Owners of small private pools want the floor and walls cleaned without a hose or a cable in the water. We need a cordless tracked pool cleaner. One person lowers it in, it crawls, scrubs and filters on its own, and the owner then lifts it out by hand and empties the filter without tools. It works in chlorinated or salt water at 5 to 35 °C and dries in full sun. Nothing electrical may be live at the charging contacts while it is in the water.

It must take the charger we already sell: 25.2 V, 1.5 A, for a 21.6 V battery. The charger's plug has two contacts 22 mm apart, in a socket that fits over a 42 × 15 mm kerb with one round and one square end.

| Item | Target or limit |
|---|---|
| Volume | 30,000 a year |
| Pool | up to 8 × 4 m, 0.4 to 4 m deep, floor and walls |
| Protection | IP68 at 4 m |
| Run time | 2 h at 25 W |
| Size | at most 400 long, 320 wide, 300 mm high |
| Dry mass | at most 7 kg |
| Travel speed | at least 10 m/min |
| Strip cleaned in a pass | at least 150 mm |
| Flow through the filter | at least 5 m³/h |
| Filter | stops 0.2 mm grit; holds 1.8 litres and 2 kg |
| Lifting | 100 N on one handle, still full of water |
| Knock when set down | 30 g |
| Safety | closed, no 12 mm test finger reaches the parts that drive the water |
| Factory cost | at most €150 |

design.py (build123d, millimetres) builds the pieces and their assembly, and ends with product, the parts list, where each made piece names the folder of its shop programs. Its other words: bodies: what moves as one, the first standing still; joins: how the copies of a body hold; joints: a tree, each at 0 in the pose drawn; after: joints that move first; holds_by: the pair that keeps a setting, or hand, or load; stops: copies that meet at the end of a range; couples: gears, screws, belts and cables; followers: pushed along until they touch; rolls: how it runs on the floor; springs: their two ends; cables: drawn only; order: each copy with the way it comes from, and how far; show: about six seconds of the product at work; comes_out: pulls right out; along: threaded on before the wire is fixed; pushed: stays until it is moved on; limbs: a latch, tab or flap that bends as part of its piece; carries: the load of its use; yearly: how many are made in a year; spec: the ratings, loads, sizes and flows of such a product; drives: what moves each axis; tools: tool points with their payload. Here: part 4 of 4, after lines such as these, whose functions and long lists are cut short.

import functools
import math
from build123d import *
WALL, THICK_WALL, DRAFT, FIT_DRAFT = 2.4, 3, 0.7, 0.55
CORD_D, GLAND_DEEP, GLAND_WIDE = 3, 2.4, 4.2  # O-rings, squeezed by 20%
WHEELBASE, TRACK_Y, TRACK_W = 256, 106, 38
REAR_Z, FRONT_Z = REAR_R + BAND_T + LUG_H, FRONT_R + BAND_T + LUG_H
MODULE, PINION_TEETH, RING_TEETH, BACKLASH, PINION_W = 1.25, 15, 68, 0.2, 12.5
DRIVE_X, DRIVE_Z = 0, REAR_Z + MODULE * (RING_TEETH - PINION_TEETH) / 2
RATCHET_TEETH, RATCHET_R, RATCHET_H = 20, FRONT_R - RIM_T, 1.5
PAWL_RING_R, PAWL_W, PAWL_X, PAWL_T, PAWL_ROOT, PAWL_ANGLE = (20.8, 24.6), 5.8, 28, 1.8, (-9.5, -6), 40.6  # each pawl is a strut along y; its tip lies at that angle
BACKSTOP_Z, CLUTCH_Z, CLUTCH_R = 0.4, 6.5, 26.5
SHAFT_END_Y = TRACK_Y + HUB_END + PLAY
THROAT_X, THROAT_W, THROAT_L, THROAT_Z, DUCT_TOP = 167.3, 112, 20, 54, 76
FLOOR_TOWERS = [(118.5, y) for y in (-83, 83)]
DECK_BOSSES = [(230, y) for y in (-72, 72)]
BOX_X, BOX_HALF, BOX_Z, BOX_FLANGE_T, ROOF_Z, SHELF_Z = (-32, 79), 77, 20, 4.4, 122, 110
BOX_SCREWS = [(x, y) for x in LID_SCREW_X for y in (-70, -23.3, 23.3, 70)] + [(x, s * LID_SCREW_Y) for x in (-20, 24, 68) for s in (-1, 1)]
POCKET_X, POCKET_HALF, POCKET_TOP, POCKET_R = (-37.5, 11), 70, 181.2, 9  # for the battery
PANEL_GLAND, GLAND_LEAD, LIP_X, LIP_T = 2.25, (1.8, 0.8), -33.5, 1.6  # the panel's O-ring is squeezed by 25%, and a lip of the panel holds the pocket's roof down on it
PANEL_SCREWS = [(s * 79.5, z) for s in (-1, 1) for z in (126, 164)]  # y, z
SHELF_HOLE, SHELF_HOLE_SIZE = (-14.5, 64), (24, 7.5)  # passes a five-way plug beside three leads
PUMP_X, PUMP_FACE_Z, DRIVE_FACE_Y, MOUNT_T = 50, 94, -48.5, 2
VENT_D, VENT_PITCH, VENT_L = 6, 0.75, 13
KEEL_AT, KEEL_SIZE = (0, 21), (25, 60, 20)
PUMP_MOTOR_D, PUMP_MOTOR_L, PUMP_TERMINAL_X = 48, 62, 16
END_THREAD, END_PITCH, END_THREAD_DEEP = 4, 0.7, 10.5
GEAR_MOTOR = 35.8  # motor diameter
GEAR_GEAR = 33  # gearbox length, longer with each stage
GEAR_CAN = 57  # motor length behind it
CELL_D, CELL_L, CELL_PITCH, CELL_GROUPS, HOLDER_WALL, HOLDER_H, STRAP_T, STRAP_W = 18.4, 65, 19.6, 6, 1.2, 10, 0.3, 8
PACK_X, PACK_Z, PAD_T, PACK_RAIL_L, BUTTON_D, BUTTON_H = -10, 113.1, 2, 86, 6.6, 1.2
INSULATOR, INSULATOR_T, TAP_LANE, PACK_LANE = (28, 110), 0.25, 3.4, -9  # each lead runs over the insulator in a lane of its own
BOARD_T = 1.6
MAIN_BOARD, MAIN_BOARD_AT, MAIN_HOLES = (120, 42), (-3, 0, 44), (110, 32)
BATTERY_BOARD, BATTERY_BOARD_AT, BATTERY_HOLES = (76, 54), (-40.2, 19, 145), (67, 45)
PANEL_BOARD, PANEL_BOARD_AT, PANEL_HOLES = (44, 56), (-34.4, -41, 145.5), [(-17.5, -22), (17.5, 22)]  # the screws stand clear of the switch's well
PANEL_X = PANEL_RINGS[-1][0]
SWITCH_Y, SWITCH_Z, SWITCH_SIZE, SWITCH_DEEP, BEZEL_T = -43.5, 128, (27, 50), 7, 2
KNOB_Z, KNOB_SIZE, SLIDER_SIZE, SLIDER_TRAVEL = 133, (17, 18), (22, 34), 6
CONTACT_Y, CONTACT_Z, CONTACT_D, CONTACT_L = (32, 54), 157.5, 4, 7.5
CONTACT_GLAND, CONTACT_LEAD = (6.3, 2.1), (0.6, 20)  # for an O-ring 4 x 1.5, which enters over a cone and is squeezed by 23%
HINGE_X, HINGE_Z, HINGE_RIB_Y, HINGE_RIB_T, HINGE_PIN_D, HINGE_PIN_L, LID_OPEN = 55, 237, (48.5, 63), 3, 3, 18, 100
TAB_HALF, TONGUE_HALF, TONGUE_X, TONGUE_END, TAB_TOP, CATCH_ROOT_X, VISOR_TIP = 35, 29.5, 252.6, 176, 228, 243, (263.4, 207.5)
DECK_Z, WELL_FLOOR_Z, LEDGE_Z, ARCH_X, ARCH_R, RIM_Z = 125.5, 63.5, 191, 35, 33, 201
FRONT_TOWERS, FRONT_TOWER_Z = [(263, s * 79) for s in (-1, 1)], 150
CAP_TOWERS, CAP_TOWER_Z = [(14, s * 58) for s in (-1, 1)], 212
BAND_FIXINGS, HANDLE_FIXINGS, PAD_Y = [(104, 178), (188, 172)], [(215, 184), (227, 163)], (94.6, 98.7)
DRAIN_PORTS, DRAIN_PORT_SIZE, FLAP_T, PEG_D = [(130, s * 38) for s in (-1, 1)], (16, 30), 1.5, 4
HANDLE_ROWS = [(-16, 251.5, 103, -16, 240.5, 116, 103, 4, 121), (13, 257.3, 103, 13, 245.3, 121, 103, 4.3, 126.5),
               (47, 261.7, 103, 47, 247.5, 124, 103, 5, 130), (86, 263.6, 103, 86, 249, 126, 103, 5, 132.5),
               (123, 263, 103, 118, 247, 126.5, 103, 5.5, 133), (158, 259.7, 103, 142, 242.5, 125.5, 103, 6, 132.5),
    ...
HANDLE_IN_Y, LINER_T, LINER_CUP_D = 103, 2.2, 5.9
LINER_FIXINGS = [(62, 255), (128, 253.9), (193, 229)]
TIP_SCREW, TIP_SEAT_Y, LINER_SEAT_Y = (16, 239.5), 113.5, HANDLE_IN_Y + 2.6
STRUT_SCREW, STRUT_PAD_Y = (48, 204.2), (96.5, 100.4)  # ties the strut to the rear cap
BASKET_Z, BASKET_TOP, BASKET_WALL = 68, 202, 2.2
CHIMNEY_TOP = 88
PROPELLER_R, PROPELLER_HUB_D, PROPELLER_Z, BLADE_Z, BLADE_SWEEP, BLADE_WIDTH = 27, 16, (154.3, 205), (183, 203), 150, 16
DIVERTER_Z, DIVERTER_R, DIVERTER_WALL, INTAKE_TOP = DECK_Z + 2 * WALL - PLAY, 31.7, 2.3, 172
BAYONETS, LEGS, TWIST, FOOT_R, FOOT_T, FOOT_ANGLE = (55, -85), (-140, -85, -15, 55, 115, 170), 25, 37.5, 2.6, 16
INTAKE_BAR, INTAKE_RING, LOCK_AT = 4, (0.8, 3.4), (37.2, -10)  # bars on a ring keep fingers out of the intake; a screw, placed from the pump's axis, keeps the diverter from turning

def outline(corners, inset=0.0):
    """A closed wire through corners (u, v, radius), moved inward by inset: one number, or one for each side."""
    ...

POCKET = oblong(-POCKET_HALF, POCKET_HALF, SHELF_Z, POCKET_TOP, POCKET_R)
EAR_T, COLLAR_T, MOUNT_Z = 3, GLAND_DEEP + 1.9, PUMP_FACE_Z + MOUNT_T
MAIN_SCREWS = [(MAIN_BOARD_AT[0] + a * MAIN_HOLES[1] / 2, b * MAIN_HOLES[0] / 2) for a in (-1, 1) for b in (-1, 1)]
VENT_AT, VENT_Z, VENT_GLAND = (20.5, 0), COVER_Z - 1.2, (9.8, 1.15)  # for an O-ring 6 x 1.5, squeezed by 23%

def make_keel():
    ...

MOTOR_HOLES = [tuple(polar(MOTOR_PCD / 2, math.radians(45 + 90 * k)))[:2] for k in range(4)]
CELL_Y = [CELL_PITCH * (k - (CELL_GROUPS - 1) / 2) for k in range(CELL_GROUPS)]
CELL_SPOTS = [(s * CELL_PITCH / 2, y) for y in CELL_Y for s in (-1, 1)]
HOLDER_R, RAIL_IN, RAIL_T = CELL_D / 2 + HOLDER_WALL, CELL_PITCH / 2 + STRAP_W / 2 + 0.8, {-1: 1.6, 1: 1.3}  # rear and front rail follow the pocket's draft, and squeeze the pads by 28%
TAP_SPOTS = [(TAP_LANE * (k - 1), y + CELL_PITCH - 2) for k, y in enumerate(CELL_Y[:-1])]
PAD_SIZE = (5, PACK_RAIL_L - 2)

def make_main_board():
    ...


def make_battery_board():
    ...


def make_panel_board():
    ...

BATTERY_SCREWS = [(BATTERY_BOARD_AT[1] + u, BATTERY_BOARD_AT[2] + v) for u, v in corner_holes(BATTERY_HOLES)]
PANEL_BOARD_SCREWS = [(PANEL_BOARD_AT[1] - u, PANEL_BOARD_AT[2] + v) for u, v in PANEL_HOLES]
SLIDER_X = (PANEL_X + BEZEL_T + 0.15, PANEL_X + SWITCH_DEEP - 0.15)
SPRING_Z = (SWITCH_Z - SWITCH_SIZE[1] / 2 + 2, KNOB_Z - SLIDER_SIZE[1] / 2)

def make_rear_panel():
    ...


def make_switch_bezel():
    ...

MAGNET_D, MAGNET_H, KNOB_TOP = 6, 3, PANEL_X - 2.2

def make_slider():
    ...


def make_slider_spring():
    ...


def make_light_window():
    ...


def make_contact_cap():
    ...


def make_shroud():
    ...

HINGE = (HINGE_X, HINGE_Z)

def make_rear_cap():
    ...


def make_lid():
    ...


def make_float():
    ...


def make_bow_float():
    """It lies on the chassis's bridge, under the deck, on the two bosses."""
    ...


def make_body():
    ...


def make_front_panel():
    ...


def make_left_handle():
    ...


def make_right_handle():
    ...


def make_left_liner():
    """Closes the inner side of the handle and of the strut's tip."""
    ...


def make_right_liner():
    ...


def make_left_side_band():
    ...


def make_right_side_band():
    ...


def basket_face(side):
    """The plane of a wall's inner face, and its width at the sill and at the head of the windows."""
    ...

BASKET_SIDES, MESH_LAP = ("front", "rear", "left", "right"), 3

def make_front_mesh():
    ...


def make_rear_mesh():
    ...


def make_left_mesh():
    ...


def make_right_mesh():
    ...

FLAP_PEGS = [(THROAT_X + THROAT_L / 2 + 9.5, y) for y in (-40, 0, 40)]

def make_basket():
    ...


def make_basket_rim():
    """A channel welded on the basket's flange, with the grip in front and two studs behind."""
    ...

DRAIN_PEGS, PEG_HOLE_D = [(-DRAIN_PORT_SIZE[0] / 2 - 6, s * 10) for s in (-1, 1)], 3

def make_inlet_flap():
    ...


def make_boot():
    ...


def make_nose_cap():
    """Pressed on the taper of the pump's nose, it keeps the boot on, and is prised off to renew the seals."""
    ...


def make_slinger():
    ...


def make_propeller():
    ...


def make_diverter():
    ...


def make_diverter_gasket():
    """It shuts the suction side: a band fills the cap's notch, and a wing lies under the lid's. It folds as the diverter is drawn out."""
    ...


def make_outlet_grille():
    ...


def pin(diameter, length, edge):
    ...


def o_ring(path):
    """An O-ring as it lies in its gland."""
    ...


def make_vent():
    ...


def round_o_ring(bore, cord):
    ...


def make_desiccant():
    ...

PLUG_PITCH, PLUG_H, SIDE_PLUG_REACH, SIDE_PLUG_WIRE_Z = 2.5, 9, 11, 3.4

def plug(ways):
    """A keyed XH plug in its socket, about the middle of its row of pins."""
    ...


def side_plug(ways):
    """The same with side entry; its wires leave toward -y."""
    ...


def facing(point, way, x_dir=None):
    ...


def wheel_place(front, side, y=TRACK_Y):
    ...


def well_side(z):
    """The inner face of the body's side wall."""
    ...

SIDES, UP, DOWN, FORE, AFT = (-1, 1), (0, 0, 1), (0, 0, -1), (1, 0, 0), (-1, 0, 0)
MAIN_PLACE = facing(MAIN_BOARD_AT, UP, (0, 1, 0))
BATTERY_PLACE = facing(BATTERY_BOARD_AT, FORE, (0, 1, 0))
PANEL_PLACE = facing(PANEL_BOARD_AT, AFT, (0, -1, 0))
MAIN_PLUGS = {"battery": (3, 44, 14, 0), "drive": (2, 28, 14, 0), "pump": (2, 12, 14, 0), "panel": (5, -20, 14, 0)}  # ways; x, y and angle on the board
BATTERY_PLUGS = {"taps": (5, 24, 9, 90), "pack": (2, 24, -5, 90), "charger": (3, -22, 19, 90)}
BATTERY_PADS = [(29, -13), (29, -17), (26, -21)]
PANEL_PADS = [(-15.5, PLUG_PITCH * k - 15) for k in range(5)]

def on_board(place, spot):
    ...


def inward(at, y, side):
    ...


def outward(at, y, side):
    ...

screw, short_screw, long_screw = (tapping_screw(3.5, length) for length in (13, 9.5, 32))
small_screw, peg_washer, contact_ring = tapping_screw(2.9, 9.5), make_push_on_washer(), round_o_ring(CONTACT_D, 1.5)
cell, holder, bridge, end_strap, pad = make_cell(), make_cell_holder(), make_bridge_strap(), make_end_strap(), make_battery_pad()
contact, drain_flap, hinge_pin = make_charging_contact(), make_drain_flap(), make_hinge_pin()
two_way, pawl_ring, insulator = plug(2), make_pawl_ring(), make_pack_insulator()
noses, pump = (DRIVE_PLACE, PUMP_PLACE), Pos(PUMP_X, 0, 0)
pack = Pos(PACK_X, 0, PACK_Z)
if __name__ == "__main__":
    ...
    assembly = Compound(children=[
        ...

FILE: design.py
        Pos(*VENT_AT, VENT_Z) * make_vent(),  # Vent-1
        Pos(*VENT_AT, VENT_Z + VENT_GLAND[1] / 2) * round_o_ring(VENT_D, 1.5),  # Vent O-ring-1
        Pos(*KEEL_AT, BOX_Z) * make_keel(),  # Keel-1
        Pos(38, 46.5, BOX_Z) * make_desiccant(),  # Desiccant-1
        MAIN_PLACE * make_main_board(),  # Main board-1
        *[Pos(*at, MAIN_BOARD_AT[2] + BOARD_T) * small_screw for at in MAIN_SCREWS],  # Board screw
        *[pack * Pos(*at, CELL_L * (k // 2 % 2)) * Rot(180 * (k // 2 % 2), 0, 0) * cell for k, at in enumerate(CELL_SPOTS)],  # Cell
        *[pack * Pos(0, 0, CELL_L * k) * Rot(180 * k, 0, 0) * holder for k in (0, 1)],  # Cell holder
        *[pack * Pos(0, y + CELL_PITCH / 2, -STRAP_T if k % 2 else CELL_L) * bridge for k, y in enumerate(CELL_Y[:-1])],  # Bridge strap
        *[pack * Pos(0, y, -STRAP_T) * end_strap for y in (CELL_Y[0], CELL_Y[-1])],  # End strap
        *[pack * Pos(0, 0, z) * insulator for z in (-STRAP_T - INSULATOR_T, CELL_L + STRAP_T)],  # Pack insulator
        *[pack * Pos(s * (RAIL_IN + PAD_SIZE[0] / 2), 0, CELL_L + RAIL_T[s] if k else -RAIL_T[s] - PAD_T) * pad for k in (0, 1) for s in SIDES],  # Battery pad
        Location() * make_rear_panel(),  # Rear panel-1
        Plane.YZ.offset(POCKET_X[0] + GLAND_LEAD[0] + GLAND_WIDE / 2).location * o_ring(outline(POCKET, 0.14 - PANEL_GLAND / 2)),  # Panel O-ring-1
        *[facing((POCKET_X[0] + EAR_T, *at), FORE) * small_screw for at in PANEL_SCREWS],  # Panel screw
        BATTERY_PLACE * make_battery_board(),  # Battery board-1
        *[facing((BATTERY_BOARD_AT[0] + BOARD_T, *at), FORE) * small_screw for at in BATTERY_SCREWS],  # Board screw
        PANEL_PLACE * make_panel_board(),  # Panel board-1
        *[facing((PANEL_BOARD_AT[0], *at), FORE) * small_screw for at in PANEL_BOARD_SCREWS],  # Board screw
        *[on_board(MAIN_PLACE, spot) * two_way for spot in MAIN_PLUGS.values() if spot[0] == 2],  # Motor plug
        on_board(MAIN_PLACE, MAIN_PLUGS["battery"]) * plug(MAIN_PLUGS["battery"][0]),  # Battery plug-1
        on_board(MAIN_PLACE, MAIN_PLUGS["panel"]) * plug(MAIN_PLUGS["panel"][0]),  # Panel plug-1
        on_board(BATTERY_PLACE, BATTERY_PLUGS["taps"]) * side_plug(BATTERY_PLUGS["taps"][0]),  # Cell tap plug-1
        on_board(BATTERY_PLACE, BATTERY_PLUGS["pack"]) * side_plug(BATTERY_PLUGS["pack"][0]),  # Pack plug-1
        on_board(BATTERY_PLACE, BATTERY_PLUGS["charger"]) * side_plug(BATTERY_PLUGS["charger"][0]),  # Charger plug-1
        Location() * make_switch_bezel(),  # Switch bezel-1
        Location() * make_slider(),  # Slider-1
        facing((SLIDER_X[1], SWITCH_Y, KNOB_Z), AFT) * pin(MAGNET_D, MAGNET_H, 0.15),  # Magnet-1
        Pos(sum(SLIDER_X) / 2, SWITCH_Y, SPRING_Z[0] + 0.08) * make_slider_spring(),  # Slider spring-1
        Location() * make_light_window(),  # Light window-1
        *[facing((PANEL_X, y, CONTACT_Z), AFT) * contact for y in CONTACT_Y],  # Charging contact
        *[facing((PANEL_X + CONTACT_GLAND[1] / 2, y, CONTACT_Z), AFT) * contact_ring for y in CONTACT_Y],  # Contact O-ring
        Location() * make_contact_cap(),  # Contact cap-1
        Location() * make_shroud(),  # Shroud-1
        Location() * make_bow_float(),  # Bow float-1
        Location() * make_body(),  # Body-1
        *[facing((*at, WELL_FLOOR_Z - WALL), DOWN) * screw for at in FLOOR_TOWERS],  # Body screw
        *[Pos(*at, DECK_Z + WALL) * screw for at in DECK_BOSSES],  # Body screw
        *[Pos(*at, WELL_FLOOR_Z - FLAP_T) * drain_flap for at in DRAIN_PORTS],  # Drain flap
        *[facing((x + u, y + v, WELL_FLOOR_Z - FLAP_T), DOWN) * peg_washer for x, y in DRAIN_PORTS for u, v in DRAIN_PEGS],  # Push-on washer
        Location() * make_float(),  # Float-1
        Location() * make_rear_cap(),  # Rear cap-1
        *[facing((*at, CAP_TOWER_Z - WALL), DOWN) * screw for at in CAP_TOWERS],  # Shell screw
        Location() * make_front_panel(),  # Front panel-1
        *[facing((*at, FRONT_TOWER_Z - WALL), DOWN) * screw for at in FRONT_TOWERS],  # Shell screw
        Location() * make_right_handle(),  # Right handle-1
        Location() * make_left_handle(),  # Left handle-1
        Location() * make_right_liner(),  # Right liner-1
        Location() * make_left_liner(),  # Left liner-1
        Location() * make_right_side_band(),  # Right side band-1
        Location() * make_left_side_band(),  # Left side band-1
        *[inward(at, LINER_SEAT_Y, s) * small_screw for s in SIDES for at in LINER_FIXINGS],  # Liner screw
        *[outward(TIP_SCREW, TIP_SEAT_Y, s) * short_screw for s in SIDES],  # Tip screw
        *[inward(at, well_side(at[1] - 3), s) * small_screw for s in SIDES for at in BAND_FIXINGS],  # Band screw
        *[inward(STRUT_SCREW, STRUT_PAD_Y[0] - 0.02, s) * small_screw for s in SIDES],  # Strut screw
        *[inward(at, PAD_Y[0] - 0.6 + (at[1] - 4 - DECK_Z) * math.tan(math.radians(0.6)), s) * screw for s in SIDES for at in HANDLE_FIXINGS],  # Handle screw
        pump * make_boot(),  # Boot-1
        pump * make_nose_cap(),  # Nose cap-1
        Pos(PUMP_X, 0, PROPELLER_Z[0] - 1) * make_slinger(),  # Slinger-1
        pump * make_propeller(),  # Propeller-1
        pump * make_diverter(),  # Diverter-1
        pump * make_diverter_gasket(),  # Diverter gasket-1
        pump * make_outlet_grille(),  # Outlet grille-1
        Pos(PUMP_X + LOCK_AT[0], LOCK_AT[1], DIVERTER_Z + FOOT_T) * small_screw,  # Diverter screw-1
        Location() * make_basket(),  # Basket-1
        Location() * make_basket_rim(),  # Basket rim-1
        basket_face("front")[0].location * make_front_mesh(),  # Front mesh-1
        basket_face("rear")[0].location * make_rear_mesh(),  # Rear mesh-1
        basket_face("left")[0].location * make_left_mesh(),  # Left mesh-1
        basket_face("right")[0].location * make_right_mesh(),  # Right mesh-1
        Pos(0, 0, CHIMNEY_TOP) * make_inlet_flap(),  # Inlet flap-1
        *[Pos(*at, CHIMNEY_TOP + FLAP_T) * peg_washer for at in FLAP_PEGS],  # Push-on washer
        Location() * make_lid(),  # Lid-1
        *[outward(HINGE, HINGE_RIB_Y[0], s) * hinge_pin for s in SIDES],  # Hinge pin
    ])


def made(name, material, finish, **more):
    return {name: {"folder": name.lower().replace(" ", "_"), "material": material, "finish": finish, **more}}


def bought(what, *names, **more):
    return {name: {"bought": what, **more} for name in names}


def copies(name, *numbers):
    return [f"{name}-{n}" for n in numbers]


def put(names, way=None, travel=60, **more):
    return {"put": names if isinstance(names, list) else [names], **({"from": way, "travel": travel} if way else {}), **more}


def each_side(name, travel=60, count=1, sign=1):
    """The right copies from the right, then the left ones from the left."""
    return [put(copies(name, *range(1 + k * count, 1 + (k + 1) * count)), (0, sign * s, 0), travel) for k, s in enumerate(SIDES)]


def hinge(name, at, axis=(0, 1, 0), on="frame", **more):
    return {"name": name, "type": "hinge", "on": on, "moves": name, "at": at, "axis": axis, **more}


def handle_steps(hand, side):
    k = SIDES.index(side)
    return [{"group": f"{hand} handle", "steps": [
        put(f"{hand} handle-1"), put(f"{hand} liner-1", (0, -side, 0), 30), put(copies("Liner screw", *range(1 + 3 * k, 4 + 3 * k)), (0, -side, 0), 15)]},
        put(f"@{hand} handle", (0, side, 0), 40), put(copies("Handle screw", 1 + 2 * k, 2 + 2 * k), (0, -side, 0), 16),
        put(f"{hand} side band-1", (0, side, 0), 40), put(copies("Band screw", 1 + 2 * k, 2 + 2 * k), (0, -side, 0), 14),
        put(f"Strut screw-{1 + k}", (0, -side, 0), 14), put(f"Tip screw-{1 + k}", (0, side, 0), 20)]


def nose_steps(k, way):
    """The bearings are pressed on the shaft at the bench, and go in by their outer rings; the seals follow, over a thimble that covers the flats."""
    first, second = 2 * k + 1, 2 * k + 2
    bearings = [put([f"Bearing inner ring-{n}", f"Bearing outer ring-{n}"], way, 45) for n in (first, second)]
    return [{"group": f"spindle {k + 1}", "steps": [put(f"Sealed shaft-{k + 1}"), *bearings]}, put(f"@spindle {k + 1}", way, 40),
            *[put(name, way, 30) for name in (f"Seal disc-{first}", *copies("Lip seal", first, second), f"Seal disc-{second}")]]


def lead(d, colour, *points):
    return {"d": d, "finish": f"{colour} rubber", "through": [["frame", tuple(point), tuple(way)] for point, way in points]}


def pin_x(spot, k):
    return PLUG_PITCH * (k - (spot[0] - 1) / 2)


def main_pin(name, k):
    """Where wire k leaves a plug of the main board."""
    return (on_board(MAIN_PLACE, MAIN_PLUGS[name]) * Pos(pin_x(MAIN_PLUGS[name], k), 0, PLUG_H)).position


def battery_pin(name, k):
    return (on_board(BATTERY_PLACE, BATTERY_PLUGS[name]) * Pos(pin_x(BATTERY_PLUGS[name], k), -SIDE_PLUG_REACH, SIDE_PLUG_WIRE_Z)).position


def through_shelf(dx):
    return [((SHELF_HOLE[0] + dx, SHELF_HOLE[1], z), DOWN) for z in (SHELF_Z + 2, SHELF_Z - 6)]


def tap_lead(k):
    """From bridge strap k, along the pack's end, and in a loop through the channel beside it."""
    side, x = (-1) ** k, PACK_X + TAP_SPOTS[k][0]
    z, end = PACK_Z + CELL_L / 2 + side * (CELL_L / 2 + STRAP_T + 1), battery_pin("taps", k)
    y = CHANNEL_Y + 1.2 * (k % 2)
    return lead(1, "white", ((x, TAP_SPOTS[k][1], z - side * 0.5), LEFT), ((x, TAP_SPOTS[k][1] + 5, z), LEFT), ((x, y - 7, z), LEFT), ((x + 3, y - 2, z - side * 6), (1, 0, -side)),
                ((6, y, end.Z + side * 7), (0, 0, -side)), ((-2, y, end.Z), AFT), ((end.X + 5, y, end.Z), AFT), (end, RIGHT))

def pack_lead(k):
    """From an end strap, with a loop in the channel; the minus lead crosses behind the cells."""
    side, end, x, z = (1, -1)[k], battery_pin("pack", k), PACK_X + PACK_LANE, PACK_Z - STRAP_T - 0.9
    start = [((x, side * CELL_Y[-1], z), (0, side, 0)), ((x, side * (CHANNEL_Y - 7), z), (0, side, 0))]
    way = ([((x + 4, CHANNEL_Y - 3, z + 7), (1, 0, 1)), ((2, CHANNEL_Y - 2, 130), UP), ((-8, CHANNEL_Y - 1.5, end.Z), AFT)],
           [((x - 8, 2 - CHANNEL_Y, z + 9), UP), ((-32, -54, 139), LEFT), ((-32, 0, 131), LEFT), ((-31, 54, 132), LEFT), ((-12, CHANNEL_Y + 3, 136), (1, 0, 1)), ((-20, CHANNEL_Y + 3, end.Z), AFT)])[k]
    return lead(1.6, WIRE_COLOURS[k], *start, *way, ((end.X + 6, CHANNEL_Y, end.Z), AFT), (end, RIGHT))


def supply_lead(k):
    """Plus, minus and the charger's signal; the loop lets the cover come down 80 mm."""
    pad, end, side = (BATTERY_PLACE * Pos(*BATTERY_PADS[k], BOARD_T)).position, main_pin("battery", k), 2 * k - 2
    return lead(1.6, WIRE_COLOURS[k], (pad, FORE), (pad + (5, 6, 0), LEFT), ((-27, CHANNEL_Y - 1.5, pad.Z), FORE), *through_shelf(4.5 - side), ((10, 66, 90 - side), FORE),
                ((48 - side, 58, 80), (0, -0.5, -1)), ((10, end.Y + 6, 65 + side), AFT), (end, DOWN))


def charger_lead(k):
    """From a contact, over the board's upper edge, to the outer ways of its plug."""
    y, end, top = CONTACT_Y[k], battery_pin("charger", 2 * k), BATTERY_BOARD_AT[2] + BATTERY_BOARD[1] / 2 + 2.5
    return lead(1.2, WIRE_COLOURS[k], ((PANEL_X + CONTACT_L, y, CONTACT_Z), (0.3, 0, 1)), ((-42.6, y, top - 7), UP), ((-39.4, y - 4, top), (1, -0.6, 0)),
                ((end.X, y - 12, top - 3 + 2 * k), RIGHT), (end + (0, 5, 0), RIGHT), (end, RIGHT))


def drive_lead(k):
    end = Vector(DRIVE_X + (2 * k - 1) * GEAR_MOTOR * 0.33, DRIVE_FACE_Y + GEAR_GEAR + GEAR_CAN + 6, DRIVE_Z)
    return lead(1.4, WIRE_COLOURS[k], (main_pin("drive", k), UP), ((5, 31 + 2 * k, 63), FORE), ((36 - 2 * k, 44, 74), UP), (end + (9, 9 - 3 * k, 0), AFT), (end, RIGHT))


def pump_lead(k):
    end = Vector(PUMP_X + (2 * k - 1) * PUMP_TERMINAL_X, 1.6, PUMP_FACE_Z - PUMP_MOTOR_L - 3.5)
    return lead(1.4, WIRE_COLOURS[k], (main_pin("pump", k), UP), ((0, 20 + 3 * k, 63), FORE), (end + (0, 33 + 2 * k, 14), (0.3, 0, -1)), (end + (0, 25, 1), RIGHT), (end, RIGHT))


def panel_lead(k):
    start, end, side = (PANEL_PLACE * Pos(*PANEL_PADS[k], 0)).position, main_pin("panel", k), 1.1 * (k - 2)
    return lead(1, "grey", (start, FORE), (start + (3.5, 6, 0), LEFT), ((-30.8, 0, 126.5 + side), LEFT), ((-30.8, 55, 126.5 + side), LEFT), ((-26, CHANNEL_Y + 1, 122 + side), (1, 0, -1)), *through_shelf(side - 3.5),
                ((10, 69, 78 + side), FORE), ((40 + side, 50, 62), RIGHT), ((-2, 38 - side, 59.5), AFT), ((-9 + side, 0, 66), RIGHT), (end, DOWN))


WIRE_COLOURS, CHANNEL_Y = ("red", "black", "yellow"), SHELF_HOLE[1]
NAVY, SLATE, BLACK, GREY = "#16233a plastic", "#343b4e plastic", "#141416 plastic", "#a3a3a6 plastic"
STAINLESS = {"material": "stainless steel 316", "finish": "stainless steel"}
MOTOR_THREADS = [{"male": False, "d": 3, "pitch": 0.5, "from": [*at, 0], "to": [*at, -7]} for at in MOTOR_HOLES]
DRIVE_UNIT, PUMP_UNIT = "planetary gear motor 36 mm, 24 V, 0.8 A, 200 rpm, 0.5 N m", "brushed DC motor 48 mm, 24 V, 20 W, 3000 rpm, 0.065 N m"
GEAR_RATIO, RIGHT, LEFT = RING_TEETH / PINION_TEETH, (0, -1, 0), (0, 1, 0)
MESHES = [f"{side.title()} mesh-1" for side in BASKET_SIDES]
HANDLE_GRIP = (HANDLE_ROWS[3][3], (HANDLE_IN_Y + HANDLE_ROWS[3][5]) / 2, HANDLE_ROWS[3][4])
MAIN_SOCKETS, BATTERY_SOCKETS = ["Battery plug-1", *copies("Motor plug", 1, 2), "Panel plug-1"], ["Pack plug-1", "Cell tap plug-1", "Charger plug-1"]
PAWLS = {f"{role} pawl {n}": (f"Pawl ring-{k}", z, s) for k, role, z in ((1, "holding", BACKSTOP_Z), (2, "driving", CLUTCH_Z + WALL)) for n, s in ((1, 1), (2, -1))}

product = {
    "name": "Cordless tracked pool cleaner",
    "yearly": 30000,
    "pieces": {
        **made("Chassis", "ASA", BLACK), **made("Track", "TPU", "black rubber"),
        **made("Rear wheel", "acetal (POM)", BLACK), **made("Front wheel", "acetal (POM)", BLACK),
        **made("Rear wheel cap", "ASA", "#0b0d14 plastic"), **made("Front wheel cap", "ASA", "#0b0d14 plastic"),
        **made("Rear axle", "stainless steel 316", "blackened steel"), **made("Bush", "acetal (POM)", "white plastic"),
        **made("Cross shaft", **STAINLESS, threads=[{"male": False, "d": END_THREAD, "pitch": 0.7, "from": [0, 0, s * SHAFT_END_Y], "to": [0, 0, s * (SHAFT_END_Y - END_THREAD_DEEP)]} for s in SIDES]),
        **made("Drive hub", "PA6-GF30", BLACK), **made("Clutch hub", "PA6-GF30", BLACK), **made("Pawl ring", "PA6", "white plastic"),
        **made("Brush core", "PP", BLACK), **made("Brush skin", "rubber EPDM", "#86868a rubber"), **made("Hub washer", "stainless steel 316", "blackened steel"),
        **made("Right side cover", "ASA", GREY), **made("Left side cover", "ASA", GREY),
        **made("Motor box", "ABS", BLACK), **made("Box cover", "ABS", BLACK), **made("Seal disc", "ABS", "white plastic"), **made("Keel", "mild steel S235", "zinc steel"),
        **made("Sealed shaft", **STAINLESS), **made("Pinion", "PA6", "white plastic"), **made("Coupling hub", "PA6-GF30", BLACK), **made("Coupling disc", "acetal (POM)", "white plastic"),
        **made("Drive bracket", "galvanised steel DX51D", "zinc steel"), **made("Pump plate", "galvanised steel DX51D", "zinc steel"), **made("Motor clamp", "ABS", BLACK),
        **made("Main board", "FR4", "green plastic"), **made("Battery board", "FR4", "green plastic"), **made("Panel board", "FR4", "green plastic"),
        **made("Cell holder", "PC-ABS V0", BLACK), **made("Bridge strap", "steel DC01", "nickel"), **made("End strap", "steel DC01", "nickel"), **made("Battery pad", "foam", "dark grey foam"),
        **made("Pack insulator", "PET", "white plastic"), **made("Diverter gasket", "rubber EPDM", "black rubber"),
        **made("Rear panel", "ASA", "#c3cccb plastic"), **made("Switch bezel", "ASA", "#aeb8bb plastic"), **made("Slider", "acetal (POM)", NAVY),
        **made("Slider spring", "stainless steel 304", "stainless steel"), **made("Light window", "PC", "clear"),
        **made("Charging contact", **STAINLESS), **made("Contact cap", "TPE", "#2c3032 rubber"), **made("Shroud", "ASA", SLATE),
        **made("Body", "ASA", NAVY), **made("Drain flap", "silicone", "black rubber"), **made("Float", "foam", "white foam"), **made("Bow float", "foam", "dark grey foam"),
        **made("Rear cap", "ASA", NAVY), **made("Front panel", "ASA", NAVY),
        **made("Right handle", "ASA", NAVY), **made("Left handle", "ASA", NAVY), **made("Right liner", "ASA", NAVY), **made("Left liner", "ASA", NAVY),
        **made("Right side band", "ASA", NAVY), **made("Left side band", "ASA", NAVY),
        **made("Boot", "rubber EPDM", "black rubber"), **made("Nose cap", "ABS", BLACK), **made("Slinger", "acetal (POM)", "#d9a21b plastic"),
        **made("Propeller", "PP-GF30", "#2a2a2c plastic"), **made("Diverter", "ASA", NAVY), **made("Outlet grille", "ASA", BLACK),
        **made("Basket", "PP", BLACK), **made("Basket rim", "PP", "#1f1f1f plastic"), **made("Inlet flap", "silicone", "black rubber"), **made("Lid", "PC", "clear"),
        # woven polyester, 150 micron
        **made("Front mesh", "fabric", "light grey fabric"), **made("Rear mesh", "fabric", "light grey fabric"), **made("Left mesh", "fabric", "light grey fabric"), **made("Right mesh", "fabric", "light grey fabric"),
        **bought("TAPPING 3.5x13", "Block screw", "Mount screw", "Cover screw", "Body screw", "Shell screw", "Handle screw", **STAINLESS),
        **bought("TAPPING 3.5x9.5", "Tip screw", "Short cover screw", **STAINLESS), **bought("TAPPING 3.5x32", "Side cover screw", **STAINLESS),
        **bought("TAPPING 2.9x9.5", "Diverter screw", "Board screw", "Clamp screw", "Panel screw", "Liner screw", "Band screw", "Strut screw", **STAINLESS),
        **bought("ISO7045 M3x8", "Motor screw"), **bought("ISO7045 M4x10", "End screw", **STAINLESS),  # these two come with a locking patch
        **bought("DIN6799 7", "E-clip", **STAINLESS, flexible=True), **bought("MAGNET 6x3", "Magnet"),  # the magnet is coated with epoxy
        **bought("grooved pin 3 x 18 with centre grooves, ISO 8743, A4", "Hinge pin", **STAINLESS, grams=1),
        **bought("push-on clip washer for a 4 mm stud, stainless", "Push-on washer", material="stainless steel 316", finish="blackened steel", flexible=True, grams=0.2),
        **bought("ORING 4x1.5", "Contact O-ring", material="rubber EPDM"), **bought("ORING 6x1.5", "Vent O-ring", material="rubber EPDM"),
        **bought("BEARING 608", "Bearing inner ring", "Bearing outer ring"), **bought("lithium-ion cell 18650 in a steel can, 3.6 V, 2550 mAh", "Cell", material="steel", finish="#3f8f6b plastic", grams=46),
        **bought("rotary shaft seal 8 x 22 x 6, type A, FKM, stainless spring", "Lip seal", material="rubber FKM", finish="black rubber", grams=5),
        **bought("O-ring 165 x 3, EPDM", "Cover O-ring", material="rubber EPDM", finish="black rubber", grams=4),
        **bought("O-ring 126 x 3, EPDM", "Panel O-ring", material="rubber EPDM", finish="black rubber", grams=3),
        **bought(DRIVE_UNIT, "Gearbox", material="steel and zinc", finish="steel", grams=151.8, threads=MOTOR_THREADS), **bought(DRIVE_UNIT, "Gear motor", material="zinc steel", finish="grey zinc steel", grams=215),
        **bought(DRIVE_UNIT, "Gear motor shaft", material="steel C45", finish="steel", grams=11),
        **bought(PUMP_UNIT, "Pump motor", material="steel", finish="zinc steel", grams=430, threads=MOTOR_THREADS), **bought(PUMP_UNIT, "Pump motor shaft", material="steel", finish="steel", grams=11),
        **bought("screw-in membrane vent M6 x 0.75, IP68 to 6 m", "Vent", material="PA6", finish=BLACK, grams=1, threads=[{"male": True, "d": VENT_D, "pitch": VENT_PITCH, "from": [0, 0, VENT_GLAND[1]], "to": [0, 0, VENT_L]}]),
        **bought("silica gel bag 5 g", "Desiccant", material="fabric", finish="white fabric", grams=5),
        **bought("JST XH socket with plug, 2 ways, 3 A", "Motor plug", material="PA6", finish="white plastic", grams=0.5),
        **bought("JST XH socket with plug, 3 ways, 3 A", "Battery plug", material="PA6", finish="white plastic", grams=0.7),
        **bought("JST XH socket with plug, 5 ways, 3 A", "Panel plug", material="PA6", finish="white plastic", grams=1.1),
        **bought("JST XH side-entry socket with plug, 5 ways, 3 A", "Cell tap plug", material="PA6", finish="white plastic", grams=1.1),
        **bought("JST XH side-entry socket with plug, 3 ways, 3 A", "Charger plug", material="PA6", finish="white plastic", grams=0.7),
        **bought("JST XH side-entry socket with plug, 2 ways, 3 A", "Pack plug", material="PA6", finish="white plastic", grams=0.5),
    },
    "bodies": {
        "frame": ["Chassis-1"],
        "pinion": ["Gear motor shaft-1", "Coupling hub-1", "Coupling disc-1", "Sealed shaft-1", "Pinion-1", "End screw-3", *copies("Bearing inner ring", 1, 2)],
        "right rear wheel": ["Rear wheel-1", "Rear wheel cap-1"],
        "brush": ["Cross shaft-1", "Drive hub-1", "Clutch hub-1", "Pawl ring-2", "Brush skin-1", "Front wheel-1", "Front wheel cap-1", *[c for name in ("Brush core", "Hub washer", "End screw") for c in copies(name, 1, 2)]],
        "left front wheel": ["Front wheel-2", "Front wheel cap-2"],
        "left rear wheel": ["Rear wheel-2", "Rear wheel cap-2"],
        "propeller": ["Pump motor shaft-1", "Coupling hub-2", "Coupling disc-2", "Sealed shaft-2", "Slinger-1", "Propeller-1", "End screw-4", *copies("Bearing inner ring", 3, 4)],
        "lid": ["Lid-1"],
        "basket": ["Basket-1", "Basket rim-1", "Inlet flap-1", *copies("Push-on washer", 5, 6, 7), *MESHES],
        "slider": ["Slider-1", "Magnet-1"],
    },
    "joins": [
        *[[f"{end} wheel cap-{n}", f"{end} wheel-{n}", "snap"] for end in ("Rear", "Front") for n in (1, 2)],
        *[[name, "Chassis-1", "press"] for name in (*copies("Bush", 1, 2), "Pawl ring-1")], ["Pawl ring-2", "Clutch hub-1", "press"],
        *[[name, "Motor box-1", "press"] for name in (*copies("Bearing outer ring", 1, 2, 3, 4), *copies("Lip seal", 1, 2, 3, 4))],
        *[[name, "Motor box-1", "press"] for name in (*copies("Seal disc", 1, 2, 3, 4), "Nose cap-1")], ["Shroud-1", "Motor box-1", "snap"],
        *[[f"Bearing inner ring-{n}", f"Sealed shaft-{(n + 1) // 2}", "press"] for n in (1, 2, 3, 4)],
        ["Desiccant-1", "Box cover-1", "glue"], ["Keel-1", "Box cover-1", "glue"],
        # the straps are spot welded through their nickel; plastics are welded by ultrasound
        *[[f"Bridge strap-{k + 1}", f"Cell-{2 * k + n}", "weld"] for k in range(CELL_GROUPS - 1) for n in (1, 2, 3, 4)],
        *[["End strap-1", name, "weld"] for name in copies("Cell", 1, 2)], *[["End strap-2", name, "weld"] for name in copies("Cell", 11, 12)],
        *[[f"Battery pad-{n}", f"Cell holder-{(n + 1) // 2}", "glue"] for n in (1, 2, 3, 4)],
        *[[name, "Main board-1", "solder"] for name in MAIN_SOCKETS], *[[name, "Battery board-1", "solder"] for name in BATTERY_SOCKETS],
        ["Pack insulator-1", "Bridge strap-2", "glue"], ["Pack insulator-2", "Bridge strap-3", "glue"], *[["Brush skin-1", name, "snap"] for name in copies("Brush core", 1, 2)],
        ["Switch bezel-1", "Rear panel-1", "weld"], ["Light window-1", "Rear panel-1", "glue"], ["Magnet-1", "Slider-1", "press"],
        *[[name, "Rear panel-1", "press"] for name in copies("Charging contact", 1, 2)],  # by their knurls
        # rubber and foam are stretched over their seats rather than pressed in
        ["Diverter gasket-1", "Diverter-1", "press"], ["Panel O-ring-1", "Rear panel-1", "press"], ["Contact cap-1", "Rear panel-1", "press"], ["Bow float-1", "Chassis-1", "press"],
        *[[name, "Body-1", "press"] for name in (*copies("Drain flap", 1, 2), "Float-1")], ["Inlet flap-1", "Basket-1", "press"],
        *[[f"Push-on washer-{n}", "Body-1" if n < 5 else "Basket-1", "clamp"] for n in range(1, 8)],
        ["Basket rim-1", "Basket-1", "weld"], *[["Basket-1", name, "overmould"] for name in MESHES], ["Outlet grille-1", "Diverter-1", "weld"],
        *[[name, "Rear cap-1", "press"] for name in copies("Hinge pin", 1, 2)],  # the ridges beside their grooves, 3.15 across, are not drawn
    ],
    "joints": [
        hinge("right rear wheel", (0, -TRACK_Y, REAR_Z)), hinge("pinion", (DRIVE_X, -TRACK_Y, DRIVE_Z)), hinge("brush", (WHEELBASE, 0, FRONT_Z)),
        hinge("left front wheel", (WHEELBASE, TRACK_Y, FRONT_Z)), hinge("left rear wheel", (0, TRACK_Y, REAR_Z)),
        hinge("propeller", (PUMP_X, 0, BLADE_Z[0]), DOWN),
        # shut, the catch holds it; open, it leans past upright on its stop
        hinge("lid", (HINGE_X, 0, HINGE_Z), RIGHT, range=[0, LID_OPEN], after={"catch": 4}, holds_by="hand"),
        {"name": "basket", "type": "slide", "on": "frame", "moves": "basket", "at": (THROAT_X, 0, BASKET_Z), "axis": UP, "range": [0, 170], "comes_out": True, "holds_by": "hand", "after": {"catch": 4, "lid": LID_OPEN}},
        {"name": "slider", "type": "slide", "on": "frame", "moves": "slider", "at": (PANEL_X, SWITCH_Y, KNOB_Z), "axis": DOWN, "range": [0, SLIDER_TRAVEL]},
    ],
    "limbs": [{"name": "catch", "of": "Lid-1", "box": [[CATCH_ROOT_X + 0.5, -TONGUE_HALF - 0.5, TONGUE_END - 1], [270, TONGUE_HALF + 0.5, TAB_TOP + 3]], "at": (CATCH_ROOT_X + 0.5, 0, TAB_TOP), "axis": RIGHT, "range": [0, 4]},
              *[{"name": name, "of": ring, "box": [[min(s * (PAWL_X - 0.5), s * RATCHET_R), min(s * PAWL_ROOT[1], s * RATCHET_R), -1], [max(s * (PAWL_X - 0.5), s * RATCHET_R), max(s * PAWL_ROOT[1], s * RATCHET_R), PAWL_W + 1]],
                 "at": tuple((wheel_place(1, 1, TRACK_Y + z) * Pos(s * (PAWL_X + PAWL_T / 2), s * PAWL_ROOT[1], PAWL_W / 2)).position), "axis": LEFT, "range": [0, 5]} for name, (ring, z, s) in PAWLS.items()]],
    "stops": [{"joint": "lid", "at": 0, "between": ["Lid-1", "Basket rim-1"]}, {"joint": "lid", "at": LID_OPEN, "between": ["Lid-1", "Rear cap-1"]},
              {"joint": "basket", "at": 0, "between": ["Basket-1", "Body-1"]},
              *[{"joint": "slider", "at": at, "between": ["Slider-1", "Switch bezel-1"]} for at in (0, SLIDER_TRAVEL)]],
    "couples": [
        {"follows": "pinion", "drive": "right rear wheel", "ratio": GEAR_RATIO, "between": ["Pinion-1", "Rear wheel-1"]},
        {"follows": "brush", "drive": "right rear wheel", "between": ["Front wheel-1", "Rear wheel-1"], "belt": "Track-1"},
        {"follows": "left rear wheel", "drive": "left front wheel", "between": ["Rear wheel-2", "Front wheel-2"], "belt": "Track-2"},
    ],
    # running forward, the driving pawls push the wheel and the holding pawls ride over its teeth; in reverse it is the other way round, and the wheel stands
    "followers": [{"joint": "left front wheel", "between": ["Front wheel-2", "driving pawl 1"], "pushed": True},
                  *[{"joint": name, "between": [name, "Front wheel-2"], "toward": -1} for name in ("holding pawl 1", "holding pawl 2")]],
    "rolls": {"along": FORE, "wheels": [["right rear wheel", "Rear wheel-1"], ["left rear wheel", "Rear wheel-2"]], "driven_by": "right rear wheel"},
    "springs": [{"copy": "Slider spring-1", "from": ["frame", (sum(SLIDER_X) / 2, SWITCH_Y, SPRING_Z[0] + 0.08)], "to": ["slider", (sum(SLIDER_X) / 2, SWITCH_Y, SPRING_Z[1] - 0.02)]}],
    # at the wheel: 0.5 N m through 68 to 15 at 88%, and 0.95 N m at the current limit; speeds are those at 21.6 V
    "drives": [{"joint": "right rear wheel", "by": ["Gearbox-1", "Gear motor shaft-1"], "rated": 2, "peak": 3.9, "speed": 238},
               {"joint": "propeller", "by": ["Pump motor-1", "Pump motor shaft-1"], "rated": 0.065, "peak": 0.15, "speed": 16200}],
    "tools": [{"on": "Basket-1", "at": (THROAT_X, 0, BASKET_Z), "payload_kg": 2}],
    "carries": [{"on": ["Basket-1"], "newtons": 20}],
    # Pack rail, 21.6 V (25.2 V full), 3 A at most: twelve cells, 6S2P; pack leads and five taps go to the battery board, which has the protector, a 4 A fuse and two cut-off FETs.
    # A small controller on that board loads the protector's limits for six cells, and has it bleed the highest groups while the pack charges.
    # The thermistor sits on that board, 9 mm from the cells, and not on a lead between them
    # Charger rail, 25.2 V, 1.5 A: the two contacts, with two spot-welded leads to a plug on the battery board; a 100 V low-leakage diode and a bleed resistor keep them dead in water.
    # A third supply lead reports the charger, and the motors stay off.
    # Motor rail, 21.6 V, 3 A: from the battery board to the main board. Gear motor (0.4 A running) and pump motor (0.9 A, pulsed down to 1,750 rpm) each have an H-bridge limited to 1.5 A, a shunt and two leads.
    # For a turn the controller stops the pump, whose jet pushes forward, and reverses the gear motor at half speed.
    # Logic rail, 3.3 V, 20 mA: regulator on the main board, for the controller and the accelerometer that senses walls and tilt; the shunts sense air and a full filter. No brakes, encoders or fans.
    # Start and stop: the slider brings its magnet to a Hall switch on the panel board (0.2 mT at rest, 7 mT pressed), and the controller puts both bridges to sleep; five leads serve the switch and the two LEDs.
    "cables": [*[wire(k) for wire in (pack_lead, charger_lead, drive_lead, pump_lead) for k in (0, 1)], *[supply_lead(k) for k in range(3)],
               *[tap_lead(k) for k in range(CELL_GROUPS - 1)], *[panel_lead(k) for k in range(len(PANEL_PADS))]],
    "order": [
        {"group": "motor block", "steps": [
            put("Motor box-1"), *nose_steps(0, RIGHT), *nose_steps(1, UP),
            {"group": "drive", "steps": [put(["Gearbox-1", "Gear motor-1", "Gear motor shaft-1"]), put("Drive bracket-1", RIGHT, 30), put(copies("Motor screw", 1, 2, 3, 4), RIGHT, 12),
                                         put("Coupling hub-1", RIGHT, 20), put("Coupling disc-1", RIGHT, 10)]},
            put("@drive", path=[(0, 18, 0), (0, 0, -100)]), put(copies("Mount screw", 1, 2), DOWN, 90), put("Motor clamp-1", DOWN, 90), put(copies("Clamp screw", 1, 2), DOWN, 90),
            {"group": "pump", "steps": [put(["Pump motor-1", "Pump motor shaft-1"]), put("Pump plate-1", UP, 30), put(copies("Motor screw", 5, 6, 7, 8), UP, 12), put("Coupling hub-2", UP, 20), put("Coupling disc-2", UP, 10)]},
            put("@pump", DOWN, 150), put(copies("Mount screw", 3, 4, 5, 6), DOWN, 90),
            {"group": "pack", "steps": [
                put("Cell holder-1"), put(copies("Cell", *range(1, 13)), UP, 20), put("Cell holder-2", UP, 20), put(copies("Bridge strap", 1, 3, 5), UP, 10),
                put([*copies("Bridge strap", 2, 4), *copies("End strap", 1, 2)], DOWN, 10), put("Pack insulator-1", DOWN, 10), put("Pack insulator-2", UP, 10),
                put(copies("Battery pad", 1, 2), DOWN, 10), put(copies("Battery pad", 3, 4), UP, 10)]},
            put("@pack", AFT, 60),
            {"group": "rear panel", "steps": [
                put("Rear panel-1"), put(copies("Contact O-ring", 1, 2), AFT, 10), put(copies("Charging contact", 1, 2), AFT, 15), put("Light window-1", FORE, 30),
                {"group": "slider", "steps": [put("Slider-1"), put("Magnet-1", FORE, 10)]}, put("@slider", AFT, 15), put("Slider spring-1", AFT, 15), put("Switch bezel-1", AFT, 10),
                {"group": "battery board", "steps": [put("Battery board-1"), put(BATTERY_SOCKETS, FORE, 10)]},
                put("@battery board", FORE, 25), put(copies("Board screw", 5, 6, 7, 8), FORE, 20), put("Panel board-1", FORE, 15), put(copies("Board screw", 9, 10), FORE, 15),
                put("Panel O-ring-1", FORE, 15), put("Contact cap-1", AFT, 10)]},
            put("@rear panel", AFT, 25), put(copies("Panel screw", 1, 2, 3, 4), FORE, 15),
            {"group": "cover", "steps": [
                put("Box cover-1"), put("Vent O-ring-1", DOWN, 10), put("Vent-1", DOWN, 20), put(["Desiccant-1", "Keel-1"], UP, 25),
                {"group": "main board", "steps": [put("Main board-1"), put(MAIN_SOCKETS, UP, 10)]},
                put("@main board", UP, 15), put(copies("Board screw", 1, 2, 3, 4), UP, 15)]},
            put("Cover O-ring-1", DOWN, 10), put("@cover", DOWN, 45), put(copies("Short cover screw", 1, 2, 3, 4) + copies("Cover screw", *range(1, len(BOX_SCREWS) - 3)), DOWN, 22),
            put("Shroud-1", UP, 110), put("Pinion-1", RIGHT, 20), put("End screw-3", RIGHT, 15)]},
        {"group": "brush", "steps": [put("Brush core-1"), put("Brush core-2", LEFT, 10), put("Brush skin-1", in_place="wound")]},
        {"group": "body", "steps": [
            put("Body-1"), put(copies("Drain flap", 1, 2), DOWN, 10), put(copies("Push-on washer", 1, 2, 3, 4), DOWN, 10), put("Float-1", UP, 30), put("Rear cap-1", UP, 40), put(copies("Shell screw", 1, 2), DOWN, 40),
            put("Front panel-1", FORE, 60), put(copies("Shell screw", 3, 4), DOWN, 50), *handle_steps("Right", -1), *handle_steps("Left", 1)]},
        {"group": "diverter", "steps": [put("Diverter-1"), put("Outlet grille-1", DOWN, 115), put("Diverter gasket-1", UP, 30)]},
        # the basket is moulded over its meshes, not pushed on to them
        {"group": "basket", "steps": [put(MESHES), put("Basket-1", DOWN, 140), put("Inlet flap-1", UP, 130), put(copies("Push-on washer", 5, 6, 7), UP, 130), put("Basket rim-1", UP, 15)]},
        put("Chassis-1"), *each_side("Bush", 20), put("@motor block", UP, 130), *each_side("Block screw", 20, 2),
        put("@brush", FORE, 110), put("Cross shaft-1", LEFT, 260), put("Drive hub-1", RIGHT), put("Pawl ring-1", LEFT, 40), put("Clutch hub-1", LEFT), put("Pawl ring-2", LEFT, 40),
        *each_side("Track"), *each_side("Front wheel", 45), *each_side("Hub washer", 15), *each_side("End screw", 20),
        *each_side("Rear wheel", 45), *each_side("Rear axle", 55), put(copies("E-clip", 1, 2), AFT, 60),
        *each_side("Rear wheel cap", 15), *each_side("Front wheel cap", 15),
        put("Right side cover-1", RIGHT, 40), put("Left side cover-1", LEFT, 40), *each_side("Side cover screw", 40, 2),
        put("Bow float-1", UP, 25), put("@body", UP, 140), put(copies("Body screw", 1, 2), DOWN, 70), put(copies("Body screw", 3, 4), UP, 90),
        put("Boot-1", path=[(0, 0, 36), (75, 0, 0), (0, 0, 110)]), put("Nose cap-1", UP, 130), put("Slinger-1", UP, 120), put("Propeller-1", UP, 120), put("End screw-4", UP, 110),
        put("@diverter", UP, 140, turn={"at": (PUMP_X, 0, DIVERTER_Z), "axis": UP, "angle": TWIST}), put("Diverter screw-1", UP, 130), put("@basket", UP, 210),
        put("Lid-1", path=[(0, 0, 5), (8, 0, 9.6), (0, 0, 90)]), *each_side("Hinge pin", 95),
    ],
    "show": [{"move": {"slider": SLIDER_TRAVEL}, "seconds": 0.2}, {"move": {"slider": 0}, "seconds": 0.2},
             {"move": {"right rear wheel": 300, "propeller": 2160}, "seconds": 2.5, "steady": True}, {"move": {"catch": 4}, "seconds": 0.3}, {"move": {"lid": LID_OPEN}, "seconds": 1},
             {"move": {"basket": 120}, "seconds": 1}, {"move": {"basket": 0}, "seconds": 0.8}, {"move": {"lid": 0}, "seconds": 0.8}, {"move": {"catch": 0}, "seconds": 0.2}],
    "spec": {"size": [360, 290, None], "grams": 5870, "volts": 21.6, "watts": 25, "run_hours": 2, "ip": 68,
             "loads": [{"on": "Left handle-1", "newtons": 100, "way": UP, "at": HANDLE_GRIP}]},  # lifted from the pool by one handle, still full of water
}
